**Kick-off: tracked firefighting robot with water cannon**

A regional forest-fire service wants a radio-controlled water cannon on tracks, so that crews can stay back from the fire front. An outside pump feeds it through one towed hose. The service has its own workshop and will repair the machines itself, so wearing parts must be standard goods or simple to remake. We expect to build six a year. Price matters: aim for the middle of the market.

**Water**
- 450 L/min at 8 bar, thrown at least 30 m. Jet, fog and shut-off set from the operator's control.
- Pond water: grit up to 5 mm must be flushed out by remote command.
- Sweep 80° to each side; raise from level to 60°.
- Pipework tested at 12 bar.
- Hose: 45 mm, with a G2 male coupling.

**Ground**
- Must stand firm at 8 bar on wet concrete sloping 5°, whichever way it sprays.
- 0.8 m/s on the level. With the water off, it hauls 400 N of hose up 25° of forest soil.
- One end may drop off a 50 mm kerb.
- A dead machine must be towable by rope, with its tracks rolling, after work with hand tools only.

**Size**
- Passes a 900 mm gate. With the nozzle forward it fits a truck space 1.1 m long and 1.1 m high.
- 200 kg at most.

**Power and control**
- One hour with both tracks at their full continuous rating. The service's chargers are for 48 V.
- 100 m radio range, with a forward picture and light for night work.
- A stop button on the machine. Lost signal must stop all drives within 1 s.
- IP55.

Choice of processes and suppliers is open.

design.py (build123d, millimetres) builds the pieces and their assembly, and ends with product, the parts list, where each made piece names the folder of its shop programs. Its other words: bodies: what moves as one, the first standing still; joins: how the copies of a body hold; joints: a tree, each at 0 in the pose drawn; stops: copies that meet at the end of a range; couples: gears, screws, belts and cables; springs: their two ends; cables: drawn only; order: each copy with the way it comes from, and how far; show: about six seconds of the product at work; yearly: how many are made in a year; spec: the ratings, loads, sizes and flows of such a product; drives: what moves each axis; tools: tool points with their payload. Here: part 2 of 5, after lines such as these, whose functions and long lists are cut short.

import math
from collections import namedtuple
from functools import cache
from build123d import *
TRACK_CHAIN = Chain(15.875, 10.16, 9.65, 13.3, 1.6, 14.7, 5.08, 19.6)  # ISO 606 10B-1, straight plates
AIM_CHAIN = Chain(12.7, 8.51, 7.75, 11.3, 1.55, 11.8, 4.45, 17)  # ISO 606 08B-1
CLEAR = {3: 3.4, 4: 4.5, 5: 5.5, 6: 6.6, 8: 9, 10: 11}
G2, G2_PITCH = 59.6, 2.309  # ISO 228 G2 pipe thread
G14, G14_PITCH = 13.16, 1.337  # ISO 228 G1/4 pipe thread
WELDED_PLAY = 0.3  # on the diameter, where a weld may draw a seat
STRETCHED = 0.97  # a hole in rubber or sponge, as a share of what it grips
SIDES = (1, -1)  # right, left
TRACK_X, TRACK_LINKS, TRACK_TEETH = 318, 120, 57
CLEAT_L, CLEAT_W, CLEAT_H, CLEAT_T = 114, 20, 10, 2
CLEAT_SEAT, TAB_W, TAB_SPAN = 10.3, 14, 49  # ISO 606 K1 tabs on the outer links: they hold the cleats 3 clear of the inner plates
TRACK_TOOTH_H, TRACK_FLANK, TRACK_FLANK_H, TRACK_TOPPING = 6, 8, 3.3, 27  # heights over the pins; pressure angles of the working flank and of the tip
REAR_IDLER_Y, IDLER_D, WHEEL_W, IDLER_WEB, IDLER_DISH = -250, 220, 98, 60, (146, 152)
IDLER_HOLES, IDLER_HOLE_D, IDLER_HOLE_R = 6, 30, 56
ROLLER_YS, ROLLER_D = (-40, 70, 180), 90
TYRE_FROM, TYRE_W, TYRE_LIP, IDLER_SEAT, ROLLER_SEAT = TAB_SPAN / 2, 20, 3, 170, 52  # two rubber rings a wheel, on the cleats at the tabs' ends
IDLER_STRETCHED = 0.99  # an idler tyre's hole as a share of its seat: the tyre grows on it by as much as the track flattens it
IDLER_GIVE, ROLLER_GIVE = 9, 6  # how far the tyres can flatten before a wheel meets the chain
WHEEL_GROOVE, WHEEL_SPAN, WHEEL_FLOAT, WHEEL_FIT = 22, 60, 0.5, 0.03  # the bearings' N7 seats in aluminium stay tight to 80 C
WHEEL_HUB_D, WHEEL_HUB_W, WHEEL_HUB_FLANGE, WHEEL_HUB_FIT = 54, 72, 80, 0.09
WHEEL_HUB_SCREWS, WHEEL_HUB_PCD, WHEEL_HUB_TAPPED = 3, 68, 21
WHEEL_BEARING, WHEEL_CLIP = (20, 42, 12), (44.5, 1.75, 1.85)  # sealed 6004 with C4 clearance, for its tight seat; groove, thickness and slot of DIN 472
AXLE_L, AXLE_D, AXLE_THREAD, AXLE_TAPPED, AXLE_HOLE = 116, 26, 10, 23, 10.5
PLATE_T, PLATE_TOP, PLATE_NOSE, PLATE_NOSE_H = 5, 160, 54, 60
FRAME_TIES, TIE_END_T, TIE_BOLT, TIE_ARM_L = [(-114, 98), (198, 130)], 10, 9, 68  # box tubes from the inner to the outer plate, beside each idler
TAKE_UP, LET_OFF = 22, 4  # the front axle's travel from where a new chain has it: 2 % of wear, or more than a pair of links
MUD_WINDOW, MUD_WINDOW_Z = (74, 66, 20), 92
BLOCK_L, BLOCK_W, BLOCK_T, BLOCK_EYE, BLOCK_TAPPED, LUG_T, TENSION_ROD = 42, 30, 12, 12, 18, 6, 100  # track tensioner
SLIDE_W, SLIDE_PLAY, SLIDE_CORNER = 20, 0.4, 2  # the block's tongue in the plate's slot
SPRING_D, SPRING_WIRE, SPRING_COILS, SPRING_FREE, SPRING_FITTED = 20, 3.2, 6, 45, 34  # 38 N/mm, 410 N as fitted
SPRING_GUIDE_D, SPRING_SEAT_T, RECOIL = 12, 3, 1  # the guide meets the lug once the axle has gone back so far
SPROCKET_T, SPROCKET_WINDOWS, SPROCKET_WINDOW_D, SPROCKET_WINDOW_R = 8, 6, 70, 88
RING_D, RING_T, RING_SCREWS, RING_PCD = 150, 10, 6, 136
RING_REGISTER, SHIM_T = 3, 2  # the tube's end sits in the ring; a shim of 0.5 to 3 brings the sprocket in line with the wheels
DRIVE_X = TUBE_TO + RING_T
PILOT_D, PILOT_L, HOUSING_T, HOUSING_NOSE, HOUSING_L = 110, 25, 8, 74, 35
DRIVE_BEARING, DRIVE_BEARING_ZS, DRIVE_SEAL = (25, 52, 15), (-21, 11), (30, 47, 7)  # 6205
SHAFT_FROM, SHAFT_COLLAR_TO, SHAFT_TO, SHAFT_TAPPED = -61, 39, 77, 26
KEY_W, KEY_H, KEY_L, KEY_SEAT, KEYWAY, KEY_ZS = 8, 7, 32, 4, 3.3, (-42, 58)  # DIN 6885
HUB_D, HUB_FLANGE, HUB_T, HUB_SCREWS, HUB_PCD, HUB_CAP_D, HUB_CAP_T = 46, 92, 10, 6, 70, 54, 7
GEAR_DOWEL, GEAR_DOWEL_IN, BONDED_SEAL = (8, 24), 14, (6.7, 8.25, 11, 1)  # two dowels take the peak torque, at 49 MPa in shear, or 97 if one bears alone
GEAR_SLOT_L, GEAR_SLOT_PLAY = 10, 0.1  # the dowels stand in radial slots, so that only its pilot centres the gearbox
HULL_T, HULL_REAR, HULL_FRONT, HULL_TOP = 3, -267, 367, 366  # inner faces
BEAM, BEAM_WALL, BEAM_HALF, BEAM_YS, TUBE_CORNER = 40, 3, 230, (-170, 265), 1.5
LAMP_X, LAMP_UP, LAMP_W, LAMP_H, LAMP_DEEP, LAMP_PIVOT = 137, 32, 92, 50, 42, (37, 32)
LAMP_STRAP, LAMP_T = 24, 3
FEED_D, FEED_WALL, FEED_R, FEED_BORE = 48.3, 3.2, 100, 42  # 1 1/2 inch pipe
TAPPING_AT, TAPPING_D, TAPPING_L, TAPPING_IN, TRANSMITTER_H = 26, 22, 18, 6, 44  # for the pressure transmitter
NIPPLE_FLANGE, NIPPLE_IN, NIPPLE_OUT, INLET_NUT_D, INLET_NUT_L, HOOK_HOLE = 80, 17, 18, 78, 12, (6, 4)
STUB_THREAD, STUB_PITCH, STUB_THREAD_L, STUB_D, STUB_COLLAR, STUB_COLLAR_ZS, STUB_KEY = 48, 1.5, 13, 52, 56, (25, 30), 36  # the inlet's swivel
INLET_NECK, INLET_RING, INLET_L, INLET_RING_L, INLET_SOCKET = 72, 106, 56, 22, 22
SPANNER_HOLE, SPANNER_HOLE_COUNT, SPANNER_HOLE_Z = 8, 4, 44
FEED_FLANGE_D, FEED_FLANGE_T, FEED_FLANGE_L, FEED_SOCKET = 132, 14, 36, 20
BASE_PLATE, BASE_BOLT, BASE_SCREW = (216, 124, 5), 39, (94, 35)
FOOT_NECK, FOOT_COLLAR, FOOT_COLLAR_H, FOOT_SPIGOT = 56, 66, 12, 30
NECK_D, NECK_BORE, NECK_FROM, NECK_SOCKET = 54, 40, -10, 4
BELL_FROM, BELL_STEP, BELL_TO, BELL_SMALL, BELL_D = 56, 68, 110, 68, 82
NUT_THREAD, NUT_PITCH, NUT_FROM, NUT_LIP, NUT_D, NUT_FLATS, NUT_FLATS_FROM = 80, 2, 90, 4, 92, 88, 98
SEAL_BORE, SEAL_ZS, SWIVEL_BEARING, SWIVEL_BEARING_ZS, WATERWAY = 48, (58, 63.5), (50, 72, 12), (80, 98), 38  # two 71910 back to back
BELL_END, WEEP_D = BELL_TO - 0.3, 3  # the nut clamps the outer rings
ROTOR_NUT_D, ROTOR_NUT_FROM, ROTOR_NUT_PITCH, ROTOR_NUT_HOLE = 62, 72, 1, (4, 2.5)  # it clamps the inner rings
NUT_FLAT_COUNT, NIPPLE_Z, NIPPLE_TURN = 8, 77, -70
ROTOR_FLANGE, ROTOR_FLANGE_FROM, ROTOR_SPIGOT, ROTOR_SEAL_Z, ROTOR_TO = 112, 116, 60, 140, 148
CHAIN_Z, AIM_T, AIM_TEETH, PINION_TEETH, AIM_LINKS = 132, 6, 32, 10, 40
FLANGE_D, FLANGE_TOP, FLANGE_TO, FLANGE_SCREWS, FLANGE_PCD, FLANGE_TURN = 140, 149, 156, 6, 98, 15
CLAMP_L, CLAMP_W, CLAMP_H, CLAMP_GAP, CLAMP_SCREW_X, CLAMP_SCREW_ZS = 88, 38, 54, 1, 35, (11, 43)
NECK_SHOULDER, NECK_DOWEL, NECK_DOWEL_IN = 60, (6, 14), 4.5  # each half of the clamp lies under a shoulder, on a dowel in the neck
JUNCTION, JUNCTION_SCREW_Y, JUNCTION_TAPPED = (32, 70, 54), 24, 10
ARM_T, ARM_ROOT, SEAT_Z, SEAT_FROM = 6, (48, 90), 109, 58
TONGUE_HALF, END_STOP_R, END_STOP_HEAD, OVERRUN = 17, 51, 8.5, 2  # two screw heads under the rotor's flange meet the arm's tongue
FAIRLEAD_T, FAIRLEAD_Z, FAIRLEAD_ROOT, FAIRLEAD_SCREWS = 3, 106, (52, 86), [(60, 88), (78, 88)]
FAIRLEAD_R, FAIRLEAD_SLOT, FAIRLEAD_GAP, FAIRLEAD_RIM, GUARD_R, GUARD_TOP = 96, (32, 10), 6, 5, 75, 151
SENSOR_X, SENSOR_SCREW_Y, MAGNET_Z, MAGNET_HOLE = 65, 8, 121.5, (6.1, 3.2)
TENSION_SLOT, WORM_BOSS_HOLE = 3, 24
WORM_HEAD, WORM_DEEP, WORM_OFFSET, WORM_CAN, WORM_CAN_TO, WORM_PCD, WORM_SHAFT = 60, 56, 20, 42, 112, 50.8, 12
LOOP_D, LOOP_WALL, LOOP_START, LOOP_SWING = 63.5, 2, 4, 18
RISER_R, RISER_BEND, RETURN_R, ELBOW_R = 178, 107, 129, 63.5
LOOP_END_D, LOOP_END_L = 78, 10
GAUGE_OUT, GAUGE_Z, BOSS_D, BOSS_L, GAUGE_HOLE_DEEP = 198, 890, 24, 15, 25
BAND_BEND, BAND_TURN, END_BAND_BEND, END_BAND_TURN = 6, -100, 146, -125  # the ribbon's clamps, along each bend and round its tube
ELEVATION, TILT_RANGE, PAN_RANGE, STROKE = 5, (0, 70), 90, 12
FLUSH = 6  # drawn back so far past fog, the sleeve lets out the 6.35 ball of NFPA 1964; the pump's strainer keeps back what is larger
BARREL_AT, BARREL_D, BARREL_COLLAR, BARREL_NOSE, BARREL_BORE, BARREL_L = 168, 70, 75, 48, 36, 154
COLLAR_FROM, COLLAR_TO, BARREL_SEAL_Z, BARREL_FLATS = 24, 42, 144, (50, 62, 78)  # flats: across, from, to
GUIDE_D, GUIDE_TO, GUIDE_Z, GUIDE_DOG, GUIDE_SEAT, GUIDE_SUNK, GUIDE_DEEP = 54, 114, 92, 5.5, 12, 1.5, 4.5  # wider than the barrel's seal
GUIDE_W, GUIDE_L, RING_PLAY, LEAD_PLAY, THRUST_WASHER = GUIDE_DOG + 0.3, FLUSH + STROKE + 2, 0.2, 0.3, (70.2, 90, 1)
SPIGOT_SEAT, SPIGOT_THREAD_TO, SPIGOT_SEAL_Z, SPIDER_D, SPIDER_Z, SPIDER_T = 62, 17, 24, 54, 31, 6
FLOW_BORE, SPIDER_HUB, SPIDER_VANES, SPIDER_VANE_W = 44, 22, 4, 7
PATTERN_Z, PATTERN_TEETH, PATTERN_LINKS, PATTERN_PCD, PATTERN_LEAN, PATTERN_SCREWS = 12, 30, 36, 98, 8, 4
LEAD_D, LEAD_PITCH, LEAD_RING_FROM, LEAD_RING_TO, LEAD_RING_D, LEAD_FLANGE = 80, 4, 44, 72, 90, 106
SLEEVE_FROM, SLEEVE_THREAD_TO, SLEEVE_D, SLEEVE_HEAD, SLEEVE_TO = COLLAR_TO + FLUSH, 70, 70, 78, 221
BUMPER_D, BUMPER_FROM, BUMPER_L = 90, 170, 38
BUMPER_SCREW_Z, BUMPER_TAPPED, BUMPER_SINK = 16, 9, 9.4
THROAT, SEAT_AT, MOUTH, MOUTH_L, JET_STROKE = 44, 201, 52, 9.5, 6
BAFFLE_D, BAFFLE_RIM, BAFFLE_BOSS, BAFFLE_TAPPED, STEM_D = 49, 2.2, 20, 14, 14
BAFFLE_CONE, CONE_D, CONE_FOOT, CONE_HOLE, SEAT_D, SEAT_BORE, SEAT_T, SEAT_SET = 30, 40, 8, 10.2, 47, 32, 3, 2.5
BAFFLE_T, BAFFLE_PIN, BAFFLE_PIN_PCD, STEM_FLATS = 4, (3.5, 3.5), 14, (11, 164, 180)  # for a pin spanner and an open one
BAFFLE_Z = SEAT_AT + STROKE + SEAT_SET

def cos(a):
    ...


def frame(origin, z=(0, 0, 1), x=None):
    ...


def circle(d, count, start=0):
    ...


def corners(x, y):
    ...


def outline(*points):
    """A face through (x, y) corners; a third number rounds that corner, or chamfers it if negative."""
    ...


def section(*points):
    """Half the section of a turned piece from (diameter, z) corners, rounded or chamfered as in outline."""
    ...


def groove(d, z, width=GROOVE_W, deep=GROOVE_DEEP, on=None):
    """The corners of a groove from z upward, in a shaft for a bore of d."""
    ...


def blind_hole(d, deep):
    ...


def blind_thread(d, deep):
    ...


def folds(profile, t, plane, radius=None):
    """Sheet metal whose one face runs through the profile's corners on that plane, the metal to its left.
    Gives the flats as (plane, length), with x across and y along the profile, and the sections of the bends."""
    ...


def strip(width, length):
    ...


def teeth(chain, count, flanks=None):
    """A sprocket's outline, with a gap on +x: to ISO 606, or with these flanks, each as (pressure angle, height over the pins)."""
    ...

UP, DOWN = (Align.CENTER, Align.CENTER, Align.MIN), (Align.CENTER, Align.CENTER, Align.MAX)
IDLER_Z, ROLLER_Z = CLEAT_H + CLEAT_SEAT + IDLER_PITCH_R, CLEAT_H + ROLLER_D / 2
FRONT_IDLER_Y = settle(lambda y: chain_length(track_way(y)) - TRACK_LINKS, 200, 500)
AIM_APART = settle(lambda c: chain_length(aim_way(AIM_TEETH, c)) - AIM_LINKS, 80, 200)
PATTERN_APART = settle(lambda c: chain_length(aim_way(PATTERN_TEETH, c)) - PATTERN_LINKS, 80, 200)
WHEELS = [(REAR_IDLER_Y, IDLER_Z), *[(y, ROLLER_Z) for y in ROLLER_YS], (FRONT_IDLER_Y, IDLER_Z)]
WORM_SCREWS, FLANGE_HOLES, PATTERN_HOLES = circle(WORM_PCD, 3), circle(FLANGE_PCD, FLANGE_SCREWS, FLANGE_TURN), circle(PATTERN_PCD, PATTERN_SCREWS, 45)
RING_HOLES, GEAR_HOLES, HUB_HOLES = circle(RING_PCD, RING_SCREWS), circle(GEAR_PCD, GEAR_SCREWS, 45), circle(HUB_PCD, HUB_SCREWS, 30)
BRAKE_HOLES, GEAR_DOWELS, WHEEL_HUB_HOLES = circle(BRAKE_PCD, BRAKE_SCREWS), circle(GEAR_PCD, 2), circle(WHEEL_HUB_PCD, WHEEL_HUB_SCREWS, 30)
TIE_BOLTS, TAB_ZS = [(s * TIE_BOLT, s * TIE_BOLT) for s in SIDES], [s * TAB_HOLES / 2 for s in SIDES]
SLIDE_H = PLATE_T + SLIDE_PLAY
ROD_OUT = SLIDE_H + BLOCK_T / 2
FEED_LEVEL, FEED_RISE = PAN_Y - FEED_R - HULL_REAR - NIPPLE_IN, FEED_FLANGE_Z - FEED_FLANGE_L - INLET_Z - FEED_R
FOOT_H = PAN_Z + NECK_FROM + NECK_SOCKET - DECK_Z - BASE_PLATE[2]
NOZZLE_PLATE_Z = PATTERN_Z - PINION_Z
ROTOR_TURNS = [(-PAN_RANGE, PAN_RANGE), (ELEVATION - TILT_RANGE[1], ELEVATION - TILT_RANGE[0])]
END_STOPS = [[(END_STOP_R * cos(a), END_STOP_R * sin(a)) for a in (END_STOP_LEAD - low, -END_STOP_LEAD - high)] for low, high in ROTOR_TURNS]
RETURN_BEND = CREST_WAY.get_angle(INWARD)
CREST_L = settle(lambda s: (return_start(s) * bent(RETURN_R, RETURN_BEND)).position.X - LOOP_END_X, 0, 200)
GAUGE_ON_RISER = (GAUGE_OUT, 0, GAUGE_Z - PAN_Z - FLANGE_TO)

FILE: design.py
def make_lamp_bracket():
    half, (up, out) = LAMP_W / 2 + LAMP_T, LAMP_PIVOT
    flats, bends = folds([(-half, out), (-half, 0), (half, 0), (half, out)], LAMP_T, Plane.XZ)
    edge = LAMP_STRAP / 2
    ear = outline((-edge, 2 * LAMP_T), (edge, 2 * LAMP_T), (edge, 12), (up + edge, out - 8, 8), (up + edge, out + 11, 10), (-edge, out + 11, 20))
    with BuildPart() as bracket:
        extrude(flats[1][0] * strip(LAMP_STRAP, flats[1][1]), LAMP_T)
        for bend in bends:
            extrude(bend, edge, both=True)
        Hole(CLEAR[8] / 2)
        with BuildSketch(Plane.YZ.offset(half - LAMP_T), Plane.YZ.offset(-half)):
            add(ear)
            with Locations(LAMP_PIVOT):
                Circle(CLEAR[5] / 2, mode=Mode.SUBTRACT)
        extrude(amount=LAMP_T)
    return bracket.part


# ---------------------------------------------------------------- tracks

def make_cleat():
    a, b = CLEAT_W / 2, CLEAT_W / 2 - CLEAT_T
    with BuildPart() as cleat:
        extrude(outline((-a, 0), (a, 0), (a, CLEAT_H), (b, CLEAT_H), (b, CLEAT_T), (-b, CLEAT_T), (-b, CLEAT_H), (-a, CLEAT_H)), CLEAT_L / 2, both=True)
    return cleat.part


def make_joining_cleat():
    with BuildPart() as cleat:  # bolted to the joining link
        add(make_cleat())
        with Locations([frame((0, 0, z), (0, -1, 0)) for z in TAB_ZS]):
            Hole(CLEAR[5] / 2)
    return cleat.part


def make_track_plate():
    """x runs forward and y up."""
    nose, low = FRONT_IDLER_Y + PLATE_NOSE, ROLLER_Z - 24
    with BuildPart() as plate:
        with BuildSketch():
            add(outline((REAR_IDLER_Y - 30, PLATE_TOP, 28), (REAR_IDLER_Y - 30, IDLER_Z - 22, 26), (ROLLER_YS[0] - 6, low, 24), (ROLLER_YS[-1] + 6, low, 24),
                        (nose, IDLER_Z - PLATE_NOSE_H / 2, 4), (nose, IDLER_Z + PLATE_NOSE_H / 2, 4), (BEAM_YS[1] + BEAM, PLATE_TOP, 20)))
            with Locations(WHEELS[:-1]):
                Circle(AXLE_HOLE / 2, mode=Mode.SUBTRACT)
            with Locations(FRAME_TIES):
                with Locations(TIE_BOLTS):
                    Circle(CLEAR[AXLE_THREAD] / 2, mode=Mode.SUBTRACT)
            with Locations((FRONT_IDLER_Y + (TAKE_UP - LET_OFF) / 2, IDLER_Z)):
                RectangleRounded(TAKE_UP + LET_OFF + 2 * (BLOCK_EYE + SLIDE_CORNER), SLIDE_W + SLIDE_PLAY, SLIDE_CORNER, mode=Mode.SUBTRACT)
            with Locations([((a + b) / 2, MUD_WINDOW_Z) for a, b in zip(ROLLER_YS, ROLLER_YS[1:])]):
                RectangleRounded(*MUD_WINDOW, mode=Mode.SUBTRACT)
        extrude(amount=PLATE_T)
    return plate.part


def make_tension_lug():
    with BuildPart() as lug:
        Box(2 * ROD_OUT, BLOCK_W, LUG_T, align=(Align.MIN, Align.CENTER, Align.MIN))
        with Locations((ROD_OUT, 0)):
            Hole(CLEAR[6] / 2 + SLIDE_PLAY)
    return lug.part


def make_tension_block():
    """Bolted to the front axle by its tongue, which slides in the plate's slot. A spring on its threaded rod draws it forward"""
    with BuildPart() as block:
        with Locations((-BLOCK_EYE, 0, 0)):
            Box(BLOCK_L, BLOCK_W, BLOCK_T, align=(Align.MIN, Align.CENTER, Align.MIN))
        Box(2 * BLOCK_EYE, SLIDE_W, SLIDE_H, align=DOWN)
        Hole(AXLE_HOLE / 2)
        with Locations(frame((BLOCK_L - BLOCK_EYE, 0, BLOCK_T / 2), (1, 0, 0))):
            add(blind_thread(6, BLOCK_TAPPED), mode=Mode.SUBTRACT)
    return block.part


def make_tension_spring():
    with BuildPart() as spring:
        Cylinder(SPRING_D / 2, SPRING_FITTED, align=UP)
        Hole(SPRING_D / 2 - SPRING_WIRE)
    return spring.part


def make_spring_guide():
    """Seats the spring and stops the axle's recoil; z = 0 is the lug's face. The nut is run down until the guide meets the lug, then back one turn;
    and so again when wear has opened the gap to 3"""
    top = SPRING_FITTED + SPRING_SEAT_T
    with BuildPart() as guide:
        revolve(section((CLEAR[6], RECOIL), (SPRING_GUIDE_D, RECOIL, -0.5), (SPRING_GUIDE_D, SPRING_FITTED), (SPRING_D, SPRING_FITTED),
                        (SPRING_D, top), (CLEAR[6], top)), Axis.Z)
    return guide.part


def bearing_seat(face):
    """The corners of a wheel's bore from its shoulder out to that face: the bearing is pressed in and kept by a circlip."""
    (_, bore, wide), (clip, _, slot), end = WHEEL_BEARING, WHEEL_CLIP, WHEEL_SPAN / 2
    seat, mouth, land = bore - WHEEL_FIT, bore + 2, end + slot + 3
    return [(bore - 6, end - wide), (seat, end - wide), (seat, end), (clip, end), (clip, end + slot), (seat, end + slot),
            (seat, land, -0.5), (mouth, land), (mouth, face, -0.5)]


def wheel_rim(d, seat, give):
    """The corners of a rim from its side inward: lip, tyre seat, guide flange, and the groove that straddles the chain."""
    lip, flange, floor = seat + 2 * TYRE_LIP, d - 2 * (TRACK_CHAIN.plate + give), d - 2 * (CLEAT_SEAT + give) - TRACK_CHAIN.height
    return [(lip, WHEEL_W / 2, -1.5), (lip, TYRE_FROM + TYRE_W), (seat, TYRE_FROM + TYRE_W), (seat, TYRE_FROM), (flange, TYRE_FROM, -1),
            (flange, WHEEL_GROOVE / 2, -1), (floor, WHEEL_GROOVE / 2)]


def other_side(half):
    return [(p[0], -p[1], *p[2:]) for p in half[::-1]]


def make_idler():
    half = [(WHEEL_HUB_D - WHEEL_HUB_FIT, IDLER_WEB / 2, -1), (IDLER_DISH[0], IDLER_WEB / 2), (IDLER_DISH[1], WHEEL_W / 2), *wheel_rim(IDLER_D, IDLER_SEAT, IDLER_GIVE)]
    with BuildPart() as idler:
        revolve(section(*half, *other_side(half)), Axis.Z)
        with PolarLocations(IDLER_HOLE_R, IDLER_HOLES):
            Hole(IDLER_HOLE_D / 2)
        with Locations([(x, y, IDLER_WEB / 2) for x, y in WHEEL_HUB_HOLES]):
            add(blind_thread(6, WHEEL_HUB_TAPPED), mode=Mode.SUBTRACT)
    return idler.part


def make_idler_hub():
    """Holds both bearings. Its flange is screwed to the nylon, so that it can't creep when that swells"""
    end, bore = WHEEL_HUB_W / 2, bearing_seat(WHEEL_HUB_W / 2)
    with BuildPart() as hub:
        revolve(section(*bore, (WHEEL_HUB_FLANGE, end, -0.5), (WHEEL_HUB_FLANGE, IDLER_WEB / 2), (WHEEL_HUB_D, IDLER_WEB / 2), (WHEEL_HUB_D, -end, -1), *other_side(bore)), Axis.Z)
        with Locations(WHEEL_HUB_HOLES):
            Hole(CLEAR[6] / 2)
    return hub.part


def make_road_roller():
    half = [*bearing_seat(WHEEL_W / 2), *wheel_rim(ROLLER_D, ROLLER_SEAT, ROLLER_GIVE)]
    with BuildPart() as roller:
        revolve(section(*half, *other_side(half)), Axis.Z)
    return roller.part


def tyre(d, hole):
    """A ring of 70 Shore A sheet, stretched over the wheel's lip and bonded to its seat"""
    with BuildPart() as ring:
        Cylinder(d / 2, TYRE_W, align=UP)
        Hole(hole / 2)
    return ring.part


def make_idler_tyre():
    return tyre(IDLER_D, IDLER_STRETCHED * IDLER_SEAT)


def make_roller_tyre():
    return tyre(ROLLER_D, STRETCHED * ROLLER_SEAT)


def make_axle():
    end, seat = AXLE_L / 2, WHEEL_BEARING[0]
    with BuildPart() as axle:
        revolve(section((0, -end), (AXLE_D, -end, -0.5), (AXLE_D, -WHEEL_SPAN / 2), (seat, -WHEEL_SPAN / 2), (seat, end, -1), (0, end)), Axis.Z)
        with Locations(Pos(0, 0, end), Pos(0, 0, -end) * Rot(180, 0, 0)):
            add(blind_thread(AXLE_THREAD, AXLE_TAPPED), mode=Mode.SUBTRACT)
    return axle.part


def make_axle_sleeve():
    """Stops short of the plate, so that the bolt clamps the axle and not the bearings."""
    bore, length = WHEEL_BEARING[0] + 0.2, (AXLE_L - WHEEL_SPAN) / 2 - WHEEL_FLOAT
    with BuildPart() as sleeve:
        revolve(section((bore, 0), (AXLE_D, 0), (AXLE_D, length, -0.5), (bore, length, -0.5)), Axis.Z)
    return sleeve.part


def make_track_sprocket():
    with BuildPart() as sprocket:
        with BuildSketch():
            add(teeth(TRACK_CHAIN, TRACK_TEETH, [(TRACK_FLANK, TRACK_FLANK_H), (TRACK_TOPPING, TRACK_TOOTH_H)]))
            Circle(HUB_D / 2 + 0.1, mode=Mode.SUBTRACT)
            with Locations(HUB_HOLES):
                Circle(CLEAR[8] / 2, mode=Mode.SUBTRACT)
            with PolarLocations(SPROCKET_WINDOW_R, SPROCKET_WINDOWS):
                Circle(SPROCKET_WINDOW_D / 2, mode=Mode.SUBTRACT)
        extrude(amount=SPROCKET_T)
    return sprocket.part


SPROCKET_Z = TRACK_X - DRIVE_X - SPROCKET_T / 2
HUB_SEAT = SPROCKET_Z - SHIM_T
BEARING_END = DRIVE_BEARING_ZS[1] + DRIVE_BEARING[2]


def make_sprocket_hub():
    bore, end = DRIVE_BEARING[0], SHAFT_TO + 1
    with BuildPart() as hub:
        revolve(section((bore, SHAFT_COLLAR_TO, -1), (HUB_D, SHAFT_COLLAR_TO, -0.5), (HUB_D, HUB_SEAT - HUB_T),
                        (HUB_FLANGE, HUB_SEAT - HUB_T, -0.5), (HUB_FLANGE, HUB_SEAT, -0.5),
                        (HUB_D - 0.1, HUB_SEAT), (HUB_D - 0.1, end, -1), (bore, end, -0.5)), Axis.Z)
        with Locations(HUB_HOLES):
            Cylinder(4, end, align=UP, mode=Mode.SUBTRACT)
        Box(bore / 2 + KEYWAY, KEY_W, end, align=(Align.MIN, Align.CENTER, Align.MIN), mode=Mode.SUBTRACT)
    return hub.part


def make_sprocket_shim():
    with BuildPart() as shim:
        Cylinder(HUB_FLANGE / 2, SHIM_T, align=UP)
        Hole(HUB_D / 2 + 0.2)
        with Locations(HUB_HOLES):
            Hole(CLEAR[8] / 2)
    return shim.part


def make_hub_cap():
    """Its skirt keeps the sprocket on the hub. With its six screws out the sprocket runs free of the brake, and a dead robot can be towed."""
    bore, skirt = HUB_D + 0.2, SPROCKET_Z + SPROCKET_T + 1.5 - (SHAFT_TO + 1)
    with BuildPart() as cap:
        revolve(section((CLEAR[10], 0), (bore, 0), (bore, skirt, -0.5), (HUB_CAP_D, skirt, -0.5), (HUB_CAP_D, HUB_CAP_T, -1), (CLEAR[10], HUB_CAP_T)), Axis.Z)
    return cap.part


def make_drive_shaft():
    d, collar = DRIVE_BEARING[0], DRIVE_SEAL[0]
    with BuildPart() as shaft:
        revolve(section((0, SHAFT_FROM), (d, SHAFT_FROM, -1), *groove(d, DRIVE_BEARING_ZS[0] - 1.3, 1.3, 0.55), (d, BEARING_END), (collar, BEARING_END, -0.8),
                        (collar, SHAFT_COLLAR_TO, -0.5), (d, SHAFT_COLLAR_TO), (d, SHAFT_TO, -1), (0, SHAFT_TO)), Axis.Z)
        with BuildSketch(Plane.YZ.offset(d / 2 - KEY_SEAT)):
            with Locations([(0, z) for z in KEY_ZS]):
                SlotOverall(KEY_L, KEY_W, rotation=90)
        extrude(amount=KEY_H, mode=Mode.SUBTRACT)
        with Locations((0, 0, SHAFT_TO)):
            add(blind_thread(10, SHAFT_TAPPED), mode=Mode.SUBTRACT)
    return shaft.part


HOUSING_SEAL_Z, GEAR_SLOT_W, GEAR_SLOT_DEEP = -7, GEAR_DOWEL[0] + GEAR_SLOT_PLAY, GEAR_DOWEL_IN + 1


def make_bearing_housing():
    pilot, bore, (_, seal, wide) = PILOT_D - WELDED_PLAY, DRIVE_BEARING[1], DRIVE_SEAL
    with BuildPart() as housing:
        revolve(section((bore, -PILOT_L, -1), (pilot, -PILOT_L, -1), *groove(PILOT_D, HOUSING_SEAL_Z, on=pilot), (pilot, 0), (RING_D, 0, -0.5), (RING_D, HOUSING_T, -1),
                        (HOUSING_NOSE, HOUSING_T), (HOUSING_NOSE, HOUSING_L, -3), (seal, HOUSING_L, -0.5), (seal, HOUSING_L - wide),
                        (42, HOUSING_L - wide), (42, BEARING_END), (bore, BEARING_END)), Axis.Z)
        with Locations(RING_HOLES + GEAR_HOLES):
            Hole(CLEAR[6] / 2)
        with BuildSketch(Plane.XY.offset(-PILOT_L)):
            with Locations(GEAR_DOWELS):
                SlotOverall(GEAR_SLOT_L, GEAR_SLOT_W)
        extrude(amount=GEAR_SLOT_DEEP, mode=Mode.SUBTRACT)
    return housing.part


def make_bearing_spacer():
    length = DRIVE_BEARING_ZS[1] - DRIVE_BEARING_ZS[0] - DRIVE_BEARING[2]
    with BuildPart() as spacer:
        revolve(section((45, 0), (DRIVE_BEARING[1] - 0.2, 0), (DRIVE_BEARING[1] - 0.2, length, -0.5), (45, length)), Axis.Z)
    return spacer.part


# ---------------------------------------------------------------- feed

def tube(d, wall):
    return Face(Wire.make_circle(d / 2), [Wire.make_circle(d / 2 - wall)])


def pipe_way(before, radius, angle, after):
    """Straight along z, a bend toward x, and straight on."""
    with BuildLine(Plane.XZ, mode=Mode.PRIVATE) as path:
        start = Line((0, 0), (0, before))
        bend = JernArc(start @ 1, start % 1, radius, -angle)
        Line(bend @ 1, bend @ 1 + bend % 1 * after)
    return path.wire()


def round_rim(d, count, z, start=0):
    """Places round a rim, each with its z outward."""
    return [frame((x, y, z), (x, y, 0)) for x, y in circle(d, count, start)]


STUB_SEAT, NIPPLE_TAPPED_TO = NIPPLE_OUT - HULL_T, NIPPLE_OUT - STUB_THREAD_L - 1
SPANNER_HOLES = round_rim(INLET_RING, SPANNER_HOLE_COUNT, SPANNER_HOLE_Z, 45)
HOOK_HOLES = round_rim(INLET_NUT_D, SPANNER_HOLE_COUNT, INLET_NUT_L / 2, 45)


def make_inlet_nipple():
    """G2 male through the rear plate, whose inner face is z = 0"""
    end, relief = NIPPLE_TAPPED_TO, STUB_THREAD + 0.6
    with BuildPart() as nipple:
        revolve(section((FEED_BORE, -NIPPLE_IN), (FEED_D, -NIPPLE_IN), (FEED_D + 6, -8), (NIPPLE_FLANGE, -8, -0.5),
                        (NIPPLE_FLANGE, 0, -0.5), (G2 - 3.6, 0), (G2 - 3.6, 5), (G2, 5), (G2, NIPPLE_OUT, -1.5),
                        (STUB_THREAD, NIPPLE_OUT, -0.5), (STUB_THREAD, end), (relief, end), (relief, end - 4), (FEED_BORE, end - 4)), Axis.Z)
    return nipple.part


def make_inlet_nut():
    """Clamps the nipple in the rear plate"""
    with BuildPart() as nut:
        revolve(section((G2, 0), (INLET_NUT_D, 0, -0.5), (INLET_NUT_D, INLET_NUT_L, -1), (G2, INLET_NUT_L, -0.5)), Axis.Z)
        with Locations(HOOK_HOLES):
            add(blind_hole(*HOOK_HOLE), mode=Mode.SUBTRACT)
    return nut.part


def make_inlet_stub():
    """The coupling swivels behind its collar, whose face takes the hose gasket. A 36 mm key in the waterway screws it into the nipple"""
    (under, face), tip, relief, bore = STUB_COLLAR_ZS, STUB_SEAT - STUB_THREAD_L, STUB_THREAD - 2.2, STUB_KEY + 1
    with BuildPart() as stub:
        revolve(section((bore, tip), (STUB_THREAD, tip, -1), (STUB_THREAD, STUB_SEAT - 3), (relief, STUB_SEAT - 3), (relief, STUB_SEAT),
                        (STUB_D - 0.2, STUB_SEAT, -0.3), (STUB_D - 0.2, under), (STUB_COLLAR, under), (STUB_COLLAR, face, -0.3), (bore, face)), Axis.Z)
        extrude(hexagon(STUB_KEY + 0.2), face, mode=Mode.SUBTRACT)
    return stub.part


def make_inlet_coupling():
    """A captive swivel nut, G2 female, here done up tight: it draws the hose tail onto the gasket while the hose lies still."""
    ring, (lip, seat), relief, bore = INLET_L - INLET_RING_L, STUB_COLLAR_ZS, G2 + 0.8, G2 - 1.28 * G2_PITCH
    with BuildPart() as coupling:
        revolve(section((STUB_D, STUB_SEAT + 1, -0.5), (INLET_NECK, STUB_SEAT + 1, -0.5), (INLET_NECK, ring), (INLET_RING, ring, -2),
                        (INLET_RING, INLET_L, 4), (94, INLET_L, -0.5), (94, INLET_L - 1.5), (80, INLET_L - 1.5, -1), (80, INLET_L - 4), (G2, INLET_L - 4, -0.5),
                        (G2, seat + 5), (relief, seat + 5), (relief, seat - 0.5), (bore, seat - 0.5), (bore, lip), (STUB_D, lip, -0.3)), Axis.Z)
        with Locations(SPANNER_HOLES):
            add(blind_hole(SPANNER_HOLE, SPANNER_HOLE), mode=Mode.SUBTRACT)
    return coupling.part


TAPPING = frame((FEED_D / 2, 0, TAPPING_AT), (1, 0, 0), (0, 0, 1))


def make_feed_pipe():
    with BuildPart() as pipe:
        sweep(tube(FEED_D, FEED_WALL), pipe_way(FEED_LEVEL, FEED_R, 90, FEED_RISE))
        with Locations(TAPPING):
            Hole(TAPPING_D / 2, FEED_D / 4)
    return pipe.part


def make_transmitter_boss():
    """Tapped G1/4 for the pressure transmitter"""
    with BuildPart() as boss:
        revolve(section((G14, 0), (G14, -TAPPING_L), (TAPPING_D - 0.2, -TAPPING_L, -0.5), (TAPPING_D - 0.2, 0, -0.5)), Axis.Z)
    return boss.part


def make_feed_flange():
    with BuildPart() as flange:
        revolve(section((FEED_BORE, -FEED_FLANGE_L), (FEED_D, -FEED_FLANGE_L), (64, -FEED_FLANGE_L + 12),
                        (64, -FEED_FLANGE_T), (FEED_FLANGE_D, -FEED_FLANGE_T, -0.5), (FEED_FLANGE_D, 0, -0.5),
                        (NECK_D, 0, -1), (NECK_D, -FEED_SOCKET), (FEED_BORE, -FEED_SOCKET)), Axis.Z)
        with Locations(corners(BASE_BOLT, BASE_BOLT)):
            Hole(4)
    return flange.part


def make_monitor_plate():
    with BuildPart() as plate:
        with BuildSketch():
            RectangleRounded(*BASE_PLATE[:2], 10)
        extrude(amount=BASE_PLATE[2])
        Hole(NECK_D / 2 + 0.15)
        for spots, d in ((corners(BASE_BOLT, BASE_BOLT), CLEAR[8]), (corners(*BASE_SCREW), CLEAR[6])):
            with Locations(spots):
                Hole(d / 2)
    return plate.part


FOOT_SEAL_Z = -FOOT_SPIGOT + 6


def make_monitor_foot():
    """Stands on the monitor plate, z = 0, and plugs into the feed flange."""
    spigot, collar = NECK_D - WELDED_PLAY, FOOT_H - FOOT_COLLAR_H
    with BuildPart() as foot:
        revolve(section((NECK_BORE, -FOOT_SPIGOT, -1), (spigot, -FOOT_SPIGOT, -1), *groove(NECK_D, FOOT_SEAL_Z, on=spigot),
                        (spigot, 0), (FOOT_NECK, 0), (FOOT_NECK, collar), (FOOT_COLLAR, collar, -1),
                        (FOOT_COLLAR, FOOT_H, -1), (NECK_D + 0.2, FOOT_H, -0.5), (NECK_D + 0.2, FOOT_H - NECK_SOCKET), (NECK_BORE, FOOT_H - NECK_SOCKET)), Axis.Z)
    return foot.part


# ---------------------------------------------------------------- swivels and aiming drives

NIPPLE_AT = Rot(0, 0, NIPPLE_TURN) * frame((BELL_D / 2, 0, NIPPLE_Z), (1, 0, 0), (0, 0, 1))
WEEP_AT = frame((-BELL_D / 2, 0, NIPPLE_Z), (-1, 0, 0), (0, 0, 1))
NECK_DOWELS = [frame((0, s * NECK_D / 2, CLAMP_H / 2), (0, s, 0)) for s in SIDES]
NECK_DOWEL_HOLE = NECK_DOWEL[0] + 0.1
MAGNETS = [Rot(0, 0, -high) * frame((ROTOR_FLANGE / 2, 0, MAGNET_Z), (1, 0, 0), (0, 0, 1)) for _, high in ROTOR_TURNS]
ROTOR_THREAD = ROTOR_NUT_FROM - 0.5, SWIVEL_BEARING_ZS[0] - 1.5
ROTOR_NUT_HOLES = round_rim(ROTOR_NUT_D, 4, ROTOR_NUT_FROM + 3.5)


def make_swivel_body():
    seat, first = SWIVEL_BEARING[1], SWIVEL_BEARING_ZS[0]
    with BuildPart() as body:
        revolve(section((NECK_BORE, NECK_FROM), (NECK_D, NECK_FROM, -0.5), (NECK_D, CLAMP_H + 0.2), (NECK_SHOULDER, CLAMP_H + 0.2), (NECK_SHOULDER, BELL_FROM),
                        (BELL_SMALL, BELL_FROM, -1), (BELL_SMALL, BELL_STEP), (BELL_D, BELL_STEP, -1), (BELL_D, NUT_FROM - 3),
                        (NUT_THREAD - 3, NUT_FROM - 3), (NUT_THREAD - 3, NUT_FROM + 2), (NUT_THREAD, NUT_FROM + 2),
                        (NUT_THREAD, BELL_END, -1.2), (seat, BELL_END, -0.5), (seat, first), (seat - 6, first), (ROTOR_NUT_D + 2, first - 1),
                        (ROTOR_NUT_D + 2, ROTOR_NUT_FROM - 1), (SEAL_BORE, ROTOR_NUT_FROM - 1, -1), (SEAL_BORE, BELL_FROM - 2), (NECK_BORE, BELL_FROM - 6)), Axis.Z)
        with Locations(NIPPLE_AT):
            Hole(3, 12)
        with Locations(WEEP_AT):
            Hole(WEEP_D / 2, 12)  # lets old grease and any leak out before the bearings
        with Locations(NECK_DOWELS):
            Hole(NECK_DOWEL_HOLE / 2, NECK_DOWEL_IN)
    return body.part


def make_swivel_nut():
    top = BELL_TO + NUT_LIP
    with BuildPart() as nut:
        revolve(section((NUT_THREAD, NUT_FROM, -0.5), (NUT_D, NUT_FROM, -1), (NUT_D, top, -2), (SWIVEL_BEARING[1] - 7, top, -0.5), (SWIVEL_BEARING[1] - 7, BELL_TO),
                        (NUT_THREAD + 0.6, BELL_TO), (NUT_THREAD + 0.6, BELL_TO - 4), (NUT_THREAD, BELL_TO - 4)), Axis.Z)
        with BuildSketch(Plane.XY.offset(NUT_FLATS_FROM)):
            Circle(NUT_D)
            RegularPolygon(NUT_FLATS / 2, NUT_FLAT_COUNT, major_radius=False, mode=Mode.SUBTRACT)
        extrude(amount=top, mode=Mode.SUBTRACT)
    return nut.part

def make_swivel_rotor():
    """Drilled for the stops and the magnet of both axes, so that it serves either."""
    nose, journal, spigot = SEAL_BORE - 0.2, SWIVEL_BEARING[0], ROTOR_SPIGOT - WELDED_PLAY
    seat = CHAIN_Z - AIM_T / 2
    with BuildPart() as rotor:
        revolve(section((WATERWAY, BELL_FROM - 1, -0.5), (nose, BELL_FROM - 1, -1), *[p for z in SEAL_ZS for p in groove(SEAL_BORE, z, on=nose)],
                        (nose, ROTOR_THREAD[0]), (journal, ROTOR_THREAD[0], -0.7),
                        *groove(journal, ROTOR_THREAD[1], 2, 0.8), (journal, BELL_TO), (journal + 6, BELL_TO),
                        (journal + 6, ROTOR_FLANGE_FROM), (ROTOR_FLANGE, ROTOR_FLANGE_FROM, -0.5),
                        (ROTOR_FLANGE, seat, -0.5), (spigot, seat), *groove(ROTOR_SPIGOT, ROTOR_SEAL_Z, on=spigot),
                        (spigot, ROTOR_TO, -1), (50, ROTOR_TO), (WATERWAY, seat - 5)), Axis.Z)
        with Locations([(x, y, seat) for x, y in FLANGE_HOLES]):
            Hole(3, 20)
        with Locations([(x, y, seat) for stops in END_STOPS for x, y in stops]):
            Hole(2.5, 20)
        with Locations(MAGNETS):
            add(blind_hole(*MAGNET_HOLE), mode=Mode.SUBTRACT)  # for the home magnet
    return rotor.part


def make_rotor_nut():
    """Clamps the inner rings and their spacer against the rotor's shoulder, which gives the matched pair its preload"""
    bore, face = SWIVEL_BEARING[0], SWIVEL_BEARING_ZS[0]
    with BuildPart() as nut:
        revolve(section((bore, ROTOR_NUT_FROM), (ROTOR_NUT_D, ROTOR_NUT_FROM, -0.5), (ROTOR_NUT_D, face - 1, -0.3), (bore + 6, face - 1), (bore + 6, face), (bore, face, -0.5)), Axis.Z)
        with Locations(ROTOR_NUT_HOLES):
            add(blind_hole(*ROTOR_NUT_HOLE), mode=Mode.SUBTRACT)
    return nut.part


SWIVEL_GAP = SWIVEL_BEARING_ZS[1] - SWIVEL_BEARING_ZS[0] - SWIVEL_BEARING[2]


def make_inner_spacer(length=SWIVEL_GAP):
    """Ground to one length with the outer spacer."""
    bore = SWIVEL_BEARING[0] + 0.2
    with BuildPart() as spacer:
        revolve(section((bore, 0), (bore + 5.6, 0), (bore + 5.6, length), (bore, length, -0.5)), Axis.Z)
    return spacer.part


def make_outer_spacer(length=SWIVEL_GAP):
    d = SWIVEL_BEARING[1] - 0.2
    with BuildPart() as spacer:
        revolve(section((d - 5.6, 0), (d, 0), (d, length, -0.5), (d - 5.6, length)), Axis.Z)
    return spacer.part


def make_aiming_sprocket():
    with BuildPart() as sprocket:
        extrude(teeth(AIM_CHAIN, AIM_TEETH), AIM_T)
        Hole(ROTOR_SPIGOT / 2)
        with Locations(FLANGE_HOLES):
            Hole(CLEAR[6] / 2)
    return sprocket.part


def make_pipe_flange():
    seat, under = CHAIN_Z + AIM_T / 2, CHAIN_Z + AIM_CHAIN.width / 2 + 1
    with BuildPart() as flange:
        revolve(section((ROTOR_SPIGOT, seat, -1), (ROTOR_FLANGE, seat, -0.5), (ROTOR_FLANGE, under),
                        (FLANGE_D, under, -1), (FLANGE_D, FLANGE_TOP, -2), (LOOP_D + 12, FLANGE_TOP),
                        (LOOP_D, FLANGE_TO), (ROTOR_SPIGOT, FLANGE_TO)), Axis.Z)
        with Locations(FLANGE_HOLES):
            Cylinder(CLEAR[6] / 2, FLANGE_TO, align=UP, mode=Mode.SUBTRACT)
    return flange.part


def make_neck_clamp():
    """One of two halves, which four bolts draw onto the swivel's neck. Its dowel fixes the chain's line, the end stops and the axis's zero."""
    with BuildPart() as clamp:
        with Locations((0, CLAMP_GAP, 0)):
            Box(CLAMP_L, CLAMP_W - CLAMP_GAP, CLAMP_H, align=(Align.CENTER, Align.MIN, Align.MIN))
        Hole(NECK_D / 2)
        with Locations(NECK_DOWELS[0]):
            Hole(NECK_DOWEL_HOLE / 2)
        with Locations([frame((s * CLAMP_SCREW_X, 0, z), (0, 1, 0)) for s in SIDES for z in CLAMP_SCREW_ZS]):
            Hole(CLEAR[6] / 2)
        with Locations(frame((-CLAMP_L / 2, JUNCTION_SCREW_Y, CLAMP_H / 2), (-1, 0, 0))):
            add(blind_thread(4, JUNCTION_TAPPED), mode=Mode.SUBTRACT)
    return clamp.part


def arm_cheek(top):
    inner, outer = ARM_ROOT
    with BuildSketch() as cheek:
        add(outline((-CLAMP_L / 2, 0, 3), (inner, 0, 10), (outer, SEAT_Z - 28, 10), (outer, top), (inner, top),
                    (inner, SEAT_Z - 24, 6), (20, CLAMP_H, 10), (-CLAMP_L / 2, CLAMP_H, 3)))
        with Locations([(s * CLAMP_SCREW_X, z) for s in SIDES for z in CLAMP_SCREW_ZS]):
            Circle(CLEAR[6] / 2, mode=Mode.SUBTRACT)
    return cheek.sketch


def make_motor_arm():
    """With its second cheek welded on, a U that straddles the neck clamp and takes the chain's pull edgewise."""
    inner, outer = ARM_ROOT
    flats, bends = folds([(-CLAMP_W, 0), (-CLAMP_W, SEAT_Z), (0, SEAT_Z)], ARM_T, Plane.YZ.offset((inner + outer) / 2))
    knee, root, tip = flats[0][1], flats[1][1], AIM_APART + WORM_PCD / 2 + 12
    half = lambda edge: [(tip, 12, 10), (outer + 24, edge, 10), (inner, edge), (SEAT_FROM, root - 6, 3), (SEAT_FROM, TONGUE_HALF, 3), (NUT_D / 2 - 6, TONGUE_HALF)]
    with BuildPart() as arm:
        extrude(Plane.XZ.offset(CLAMP_W) * arm_cheek(knee), ARM_T)
        extrude(bends[0], (outer - inner) / 2, both=True)
        with BuildSketch(Plane.XY.offset(SEAT_Z)):
            add(outline(*half(CLAMP_W + ARM_T), *[(p[0], -p[1], *p[2:]) for p in half(root)[::-1]]))
            Circle(NUT_D / 2 + 1, mode=Mode.SUBTRACT)
            with Locations((AIM_APART, 0)):
                SlotCenterToCenter(TENSION_SLOT, WORM_BOSS_HOLE, mode=Mode.SUBTRACT)
                with Locations(WORM_SCREWS):
                    SlotCenterToCenter(TENSION_SLOT, CLEAR[6], mode=Mode.SUBTRACT)  # to tension the chain; an open spanner reaches the bolts in the 8.5 under it
            with Locations([(SENSOR_X, s * SENSOR_SCREW_Y) for s in SIDES]):
                Circle(1.5, mode=Mode.SUBTRACT)
        extrude(amount=ARM_T)
        with Locations([frame((x, -CLAMP_W - ARM_T, z), (0, -1, 0)) for x, z in FAIRLEAD_SCREWS]):
            Hole(2.5, 2 * ARM_T)
    return arm.part


def make_arm_cheek():
    with BuildPart() as cheek:
        extrude(arm_cheek(SEAT_Z), ARM_T)
    return cheek.part


def make_ribbon_guide():
    """A guard between the ribbon and the pan chain; the ribbon runs up from its bight through an eye above the flange"""
    (inner, outer), face, foot, step = FAIRLEAD_ROOT, -CLAMP_W - ARM_T, FAIRLEAD_SCREWS[0][1] - 8, FAIRLEAD_Z + FAIRLEAD_T
    (x, y), half = circle(2 * FAIRLEAD_R, 1, LOOP_SWING + BAND_TURN)[0], FAIRLEAD_SLOT[0] / 2 + FAIRLEAD_RIM
    tip = y - FAIRLEAD_SLOT[1] / 2 - FAIRLEAD_RIM
    flats, bends = folds([(face, foot), (face, step), (-GUARD_R, step), (-GUARD_R, GUARD_TOP), (tip, GUARD_TOP)], FAIRLEAD_T, Plane.YZ.offset(x))
    root, brow = flats[1][0].origin.Y, flats[3][0].origin.Y
    knee = root - flats[1][1]
    with BuildPart() as guide:
        with BuildSketch(Plane.XZ.offset(-face)):
            add(outline((inner, foot, 3), (outer, foot, 3), (outer, foot + flats[0][1]), (inner, foot + flats[0][1])))
            with Locations(FAIRLEAD_SCREWS):
                Circle(CLEAR[5] / 2, mode=Mode.SUBTRACT)
        extrude(amount=FAIRLEAD_T)
        extrude(Pos((inner + outer) / 2 - x, 0) * bends[0], (outer - inner) / 2, both=True)
        with BuildSketch(Plane.XY.offset(FAIRLEAD_Z)):
            add(outline((inner, root), (outer, root), (outer, knee + 2, 10), (x + half, knee + 2, 1.5), (x + half, knee), (x - half, knee),
                        (x - half, root - 2, 10), (inner, root - 2, 1.5)))
        extrude(amount=FAIRLEAD_T)
        extrude(flats[2][0] * strip(2 * half, flats[2][1]), FAIRLEAD_T)
        for bend in bends[1:]:
            extrude(bend, half, both=True)
        with BuildSketch(Plane.XY.offset(GUARD_TOP - FAIRLEAD_T)):
            add(outline((x - half, brow), (x + half, brow), (x + half, tip, 6), (x - half, tip, 6)))
            with Locations((x, y)):
                SlotOverall(*FAIRLEAD_SLOT, mode=Mode.SUBTRACT)
                Rectangle(FAIRLEAD_GAP, half, align=(Align.CENTER, Align.MAX), mode=Mode.SUBTRACT)  # the ribbon goes in edgewise
        extrude(amount=FAIRLEAD_T)
    return guide.part


# ---------------------------------------------------------------- loop

def make_loop_riser():
    with BuildPart() as riser:
        sweep(tube(LOOP_D, LOOP_WALL), pipe_way(LOOP_START, RISER_R, RISER_BEND, CREST_L))
        with Locations(GAUGE_ON_RISER):
            Hole(BOSS_D / 2, GAUGE_HOLE_DEEP)
    return riser.part


def make_loop_return():
    with BuildPart() as back:
        revolve(tube(LOOP_D, LOOP_WALL), Axis((RETURN_R, 0, 0), (0, 1, 0)), RETURN_BEND)
    return back.part


def make_loop_end():
    """Joins the loop, at z = 0, to the neck of the tilt swivel."""
    floor = LOOP_END_L - NECK_SOCKET
    with BuildPart() as end:
        revolve(section((LOOP_D - 6, 0), (LOOP_END_D, 0, -3), (LOOP_END_D, LOOP_END_L, -1), (NECK_D + 0.2, LOOP_END_L, -0.5),
                        (NECK_D + 0.2, floor), (NECK_BORE, floor), (NECK_BORE, floor - 1)), Axis.Z)
    return end.part


def make_gauge_boss():
    """Tapped G1/4 for the gauge."""
    with BuildPart() as boss:
        revolve(section((G14, 0), (G14, -BOSS_L), (BOSS_D - 0.2, -BOSS_L, -0.5), (BOSS_D - 0.2, -5.5), (BOSS_D + 8, -5.5), (BOSS_D + 8, -4.5), (BOSS_D - 2, 0)), Axis.Z)
    return boss.part


# ---------------------------------------------------------------- nozzle

def make_outlet_spigot():
    """Leads from the elbow to the barrel's G2 thread."""
    start, nose, plate = ELBOW_R - BARREL_AT, SPIDER_D - 0.1, NOZZLE_PLATE_Z
    with BuildPart() as spigot:
        revolve(section((LOOP_D - 2 * LOOP_WALL, start), (LOOP_D, start), (LOOP_D, plate - 8), (BARREL_D, plate - 5),
                        (BARREL_D, plate), (SPIGOT_SEAT, plate), (SPIGOT_SEAT, plate + ARM_T),
                        (G2 - 3.6, plate + ARM_T), (G2 - 3.6, 3), (G2, 3), (G2, SPIGOT_THREAD_TO, -1.5),
                        (nose, SPIGOT_THREAD_TO), *groove(SPIDER_D, SPIGOT_SEAL_Z, on=nose), (nose, SPIDER_Z, -1),
                        (FLOW_BORE, SPIDER_Z), (FLOW_BORE, plate - 10), (LOOP_D - 8, plate - 30), (LOOP_D - 8, start + 8)), Axis.Z)
    return spigot.part


def make_nozzle_plate():
    tip = PATTERN_APART + WORM_PCD / 2 + 10
    with BuildPart() as plate:
        with BuildSketch():
            add(outline((-44, -44, 40), (30, -44, 40), (tip - 26, -36, 20), (tip, -12, 10), (tip, 12, 10), (tip - 26, 36, 20), (30, 44, 40), (-44, 44, 40)))
            Circle(SPIGOT_SEAT / 2 + 0.15, mode=Mode.SUBTRACT)
            with Locations((PATTERN_APART, 0)):
                SlotCenterToCenter(TENSION_SLOT, WORM_BOSS_HOLE, mode=Mode.SUBTRACT)
                with Locations(circle(WORM_PCD, 3, -PATTERN_LEAN)):
                    SlotCenterToCenter(TENSION_SLOT, CLEAR[6], mode=Mode.SUBTRACT)
        extrude(amount=ARM_T)
    return plate.part


BARREL_CLIP_Z, GUIDE_SLOT_Z = 4.2, GUIDE_Z + (STROKE - FLUSH) / 2
GUIDES = [frame((0, s * SLEEVE_D / 2, GUIDE_Z), (0, s, 0), (1, 0, 0)) for s in SIDES]
THRUST_WASHER_Z = BARREL_CLIP_Z + 2.6


def spanner_flats(across, start, end):
    """What is milled off a round piece at +y and -y."""
    return [Solid.make_box(2 * across, across, end - start, Plane((-across, y, start))) for y in (across / 2, -1.5 * across)]


def make_nozzle_barrel():
    journal, guide, nose, seat = BARREL_D - 0.2, GUIDE_D - 0.2, BARREL_NOSE - 0.2, SPIDER_Z + SPIDER_T
    with BuildPart() as barrel:
        revolve(section((G2, 0, -0.5), (journal, 0, -0.5), *groove(BARREL_D, BARREL_CLIP_Z, 2.65, 1.5, journal),
                        (journal, COLLAR_FROM), (BARREL_COLLAR, COLLAR_FROM), (BARREL_COLLAR, COLLAR_TO, -1), (guide, COLLAR_TO), (guide, GUIDE_TO, -1),
                        (nose, GUIDE_TO), *groove(BARREL_NOSE, BARREL_SEAL_Z, on=nose), (nose, BARREL_L, -1),
                        (BARREL_BORE, BARREL_L, -1), (BARREL_BORE, seat + 4), (FLOW_BORE, seat), (SPIDER_D, seat),
                        (SPIDER_D, SPIGOT_THREAD_TO + 5, -0.5), (G2 + 0.8, SPIGOT_THREAD_TO + 5), (G2 + 0.8, SPIGOT_THREAD_TO), (G2, SPIGOT_THREAD_TO)), Axis.Z)
        for s in SIDES:
            with BuildSketch(Plane.XZ.offset(s * (GUIDE_D / 2 - GUIDE_DEEP))):
                with Locations((0, GUIDE_SLOT_Z)):
                    SlotCenterToCenter(GUIDE_L, GUIDE_W, rotation=90)  # longer than the stroke: collar and seat stop the sleeve
            extrude(amount=2 * s * GUIDE_DEEP, mode=Mode.SUBTRACT)
        add(spanner_flats(*BARREL_FLATS), mode=Mode.SUBTRACT)
    return barrel.part


def make_nozzle_spider():
    """Holds the baffle and straightens the flow"""
    with BuildPart() as spider:
        with BuildSketch() as windows:
            Circle(FLOW_BORE / 2)
            Circle(SPIDER_HUB / 2, mode=Mode.SUBTRACT)
            with PolarLocations(0, SPIDER_VANES):
                Rectangle(SPIDER_D / 2, SPIDER_VANE_W, align=(Align.MIN, Align.CENTER), mode=Mode.SUBTRACT)
            fillet(windows.vertices(), 2)
        Cylinder(SPIDER_D / 2 - 0.15, SPIDER_T, align=UP)
        extrude(windows.sketch, SPIDER_T, mode=Mode.SUBTRACT)
        Hole(5.15)
    return spider.part


STEM_FROM, STEM_TO = SPIDER_Z + SPIDER_T, BAFFLE_Z - BAFFLE_CONE
STEM_ENDS = STEM_FROM - SPIDER_T - 14, STEM_TO + CONE_FOOT + 12
BAFFLE_FROM = STEM_TO + CONE_FOOT + 0.5


def make_baffle_stem():
    (rear, front), core = STEM_ENDS, 7.7
    with BuildPart() as stem:
        revolve(section((0, rear), (10, rear, -1), (10, STEM_FROM - 3), (core, STEM_FROM - 3), (core, STEM_FROM), (STEM_D, STEM_FROM), (STEM_D, STEM_TO),
                        (core, STEM_TO), (core, STEM_TO + 3), (10, STEM_TO + 3), (10, front, -1), (0, front)), Axis.Z)
        add(spanner_flats(*STEM_FLATS), mode=Mode.SUBTRACT)
    return stem.part


def make_baffle():
    """Its steel rim meters the water and shrouds the rubber seat; its step stops the cone."""
    step, rim = BAFFLE_Z - SEAT_SET, BAFFLE_Z - BAFFLE_RIM
    with BuildPart() as baffle:
        revolve(section((0, BAFFLE_FROM), (BAFFLE_BOSS - 0.05, BAFFLE_FROM, -0.5), (BAFFLE_BOSS - 0.05, step), (SEAT_BORE, step), (SEAT_BORE, BAFFLE_Z), (SEAT_D, BAFFLE_Z),
                        (SEAT_D, rim), (BAFFLE_D, rim), (BAFFLE_D, BAFFLE_Z + BAFFLE_T, -0.5), (0, BAFFLE_Z + BAFFLE_T)), Axis.Z)
        with Locations([(x, y, BAFFLE_Z + BAFFLE_T) for x, y in circle(BAFFLE_PIN_PCD, 2)]):
            add(blind_hole(*BAFFLE_PIN), mode=Mode.SUBTRACT)
        with Locations(Pos(0, 0, BAFFLE_FROM) * Rot(180, 0, 0)):
            add(blind_thread(10, BAFFLE_TAPPED), mode=Mode.SUBTRACT)
    return baffle.part


def make_baffle_cone():
    """Lies on the stem's shoulder and leads the water outward. Screwing the baffle on clamps the seat under its face"""
    face, floor = BAFFLE_Z - SEAT_SET, STEM_TO + CONE_FOOT
    with BuildPart() as cone:
        revolve(section((CONE_HOLE, STEM_TO), (STEM_D + 4, STEM_TO), (CONE_D, face - 1), (CONE_D, face, -0.3), (BAFFLE_BOSS, face, -0.5),
                        (BAFFLE_BOSS, floor), (CONE_HOLE, floor)), Axis.Z)
    return cone.part


def make_baffle_seat():
    """Bonded into the baffle's groove and clamped by the cone; the sleeve shuts on the ring that is left bare."""
    with BuildPart() as seat:
        Cylinder(SEAT_D / 2, SEAT_T, align=UP)
        Hole(STRETCHED * SEAT_BORE / 2)
    return seat.part


BUMPER_SCREWS = [frame((s * BUMPER_D / 2, 0, BUMPER_SCREW_Z), (s, 0, 0), (0, 0, 1)) for s in SIDES]
BUMPER_TAPS = [Pos(0, 0, BUMPER_FROM) * place * Pos(0, 0, (SLEEVE_HEAD - BUMPER_D) / 2) for place in BUMPER_SCREWS]
PATTERN_FLANGE_Z = PATTERN_Z + AIM_T / 2


def make_pattern_ring():
    """Turns on the barrel and screws the sleeve to and fro. Acetal runs on the hard anodising wet or dry, without grease:
    at a friction of 0.2, water and seal (350 N) ask 7 N m of the drive's 17."""
    bore, rear, front = BARREL_D + RING_PLAY, THRUST_WASHER_Z + THRUST_WASHER[2] + RING_PLAY / 2, COLLAR_FROM - RING_PLAY / 2
    with BuildPart() as ring:
        revolve(section((bore, rear, -0.5), (LEAD_D - 0.1, rear, -0.5), (LEAD_D - 0.1, PATTERN_FLANGE_Z),
                        (LEAD_FLANGE, PATTERN_FLANGE_Z), (LEAD_FLANGE, PATTERN_FLANGE_Z + AIM_T, -0.5),
                        (LEAD_RING_D, PATTERN_FLANGE_Z + AIM_T), (LEAD_RING_D, LEAD_RING_TO, -1),
                        (LEAD_D, LEAD_RING_TO, -0.5), (LEAD_D, LEAD_RING_FROM), (LEAD_D + 1, LEAD_RING_FROM),
                        (LEAD_D + 1, LEAD_RING_FROM - 10), (LEAD_D - LEAD_PITCH, LEAD_RING_FROM - 10), (LEAD_D - LEAD_PITCH, front), (bore, front, -0.5)), Axis.Z)
        with Locations([(x, y, PATTERN_FLANGE_Z) for x, y in PATTERN_HOLES]):
            Cylinder(CLEAR[4] / 2, AIM_T, align=UP, mode=Mode.SUBTRACT)
    return ring.part


def make_pattern_sprocket():
    with BuildPart() as sprocket:
        extrude(teeth(AIM_CHAIN, PATTERN_TEETH), AIM_T)
        Hole(LEAD_D / 2 + 0.1)
        with Locations(PATTERN_HOLES):
            Hole(2)
    return sprocket.part


def make_pattern_sleeve():
    """As drawn it gives fog; at half stroke its mouth covers the baffle and gives a jet; right forward it shuts on the baffle's seat.
    Right back it flushes grit out. Save then, its rim stands ahead of the baffle, and takes a knock."""
    lead, nose, guide = LEAD_D - LEAD_PLAY, BARREL_L + FLUSH, GUIDE_TO + FLUSH
    with BuildPart() as sleeve:
        revolve(section((GUIDE_D, SLEEVE_FROM, -1), (lead, SLEEVE_FROM, -2), (lead, SLEEVE_THREAD_TO, -2),
                        (SLEEVE_D, SLEEVE_THREAD_TO), (SLEEVE_D, BUMPER_FROM - 8), (SLEEVE_HEAD + 6, BUMPER_FROM - 8, -2.5),
                        (SLEEVE_HEAD + 6, BUMPER_FROM), (SLEEVE_HEAD, BUMPER_FROM), (SLEEVE_HEAD, SLEEVE_TO, -0.5),
                        (SLEEVE_HEAD - 3, SLEEVE_TO), (MOUTH, SEAT_AT + MOUTH_L), (MOUTH, SEAT_AT), (THROAT, SEAT_AT),
                        (THROAT, nose + 20), (BARREL_NOSE, nose + 3), (BARREL_NOSE, guide + 9), (GUIDE_D, guide + 1)), Axis.Z)
        with Locations(GUIDES):
            CounterBoreHole(4, GUIDE_SEAT / 2, GUIDE_SUNK, 15)
        with Locations(BUMPER_TAPS):
            add(blind_thread(4, BUMPER_TAPPED), mode=Mode.SUBTRACT)
    return sleeve.part


def make_nozzle_bumper():
    with BuildPart() as bumper:
        revolve(section((SLEEVE_HEAD + 0.3, 0, -1), (BUMPER_D, 0, 2), (BUMPER_D, BUMPER_L, 3), (SLEEVE_HEAD + 0.3, BUMPER_L)), Axis.Z)
        with Locations(BUMPER_SCREWS):
            CounterSinkHole(CLEAR[4] / 2, BUMPER_SINK / 2, 10, 90)
    return bumper.part


# ---------------------------------------------------------------- bought parts

CAP = {3: (5.5, 2.5), 4: (7, 3), 5: (8.5, 4), 6: (10, 5), 8: (13, 6)}  # head, key
BUTTON = {4: (7.6, 2.5), 5: (9.5, 3), 6: (10.5, 4), 8: (14, 5)}
HEXAGON = {5: (8, 3.5, 4.7, 6.2), 6: (10, 4, 5.2, 7), 8: (13, 5.3, 6.8, 9.2), 10: (16, 6.4, 8.4, 11.4)}  # across flats, head, nut, lock nut


def hexagon(flats):
    return outline(*circle(flats / cos(30), 6))


@cache
def make_cap_screw(d, length):
    head, key = CAP[d]
    with BuildPart() as screw:
        revolve(section((0, -length), (d, -length, -0.1 * d), (d, 0), (head, 0), (head, d, -0.08 * d), (0, d)), Axis.Z)
        extrude(Pos(0, 0, 0.45 * d) * hexagon(key), d, mode=Mode.SUBTRACT)
    return screw.part


@cache
def make_button_screw(d, length):
    head, key = BUTTON[d]
    with BuildPart() as screw:
        revolve(section((0, -length), (d, -length, -0.1 * d), (d, 0), (head, 0), (head, 0.2 * d, 0.15 * d), (1.25 * key, 0.55 * d), (0, 0.55 * d)), Axis.Z)
        extrude(Pos(0, 0, 0.15 * d) * hexagon(key), d, mode=Mode.SUBTRACT)
    return screw.part


@cache
def make_countersunk_screw(d, length):
    with BuildPart() as screw:
        revolve(section((0, -length), (d, -length, -0.1 * d), (d, -0.62 * d), (2.24 * d, 0), (0, 0)), Axis.Z)
        extrude(hexagon(BUTTON[d][1]), -0.44 * d, mode=Mode.SUBTRACT)
    return screw.part


@cache
def make_hex_bolt(d, length):
    with BuildPart() as bolt:
        extrude(hexagon(HEXAGON[d][0]), HEXAGON[d][1])
        revolve(section((0, -length), (d, -length, -0.6), (d, 0), (0, 0)), Axis.Z)
    return bolt.part


@cache
def make_set_screw(d, length):
    with BuildPart() as screw:
        revolve(section((0, -length), (d, -length, -0.6), (d, 0), (0, 0)), Axis.Z)
        extrude(hexagon(d / 2), -0.39 * length, mode=Mode.SUBTRACT)
    return screw.part


GEAR_SCREW_L = 45


def make_gear_screw():
    """Its flange covers the bonded seal."""
    with BuildPart() as bolt:
        extrude(hexagon(HEXAGON[6][0]), 6.6)
        revolve(section((0, -GEAR_SCREW_L), (6, -GEAR_SCREW_L, -0.6), (6, 0), (14.2, 0), (14.2, 1.1), (9, 2), (0, 2)), Axis.Z)
    return bolt.part
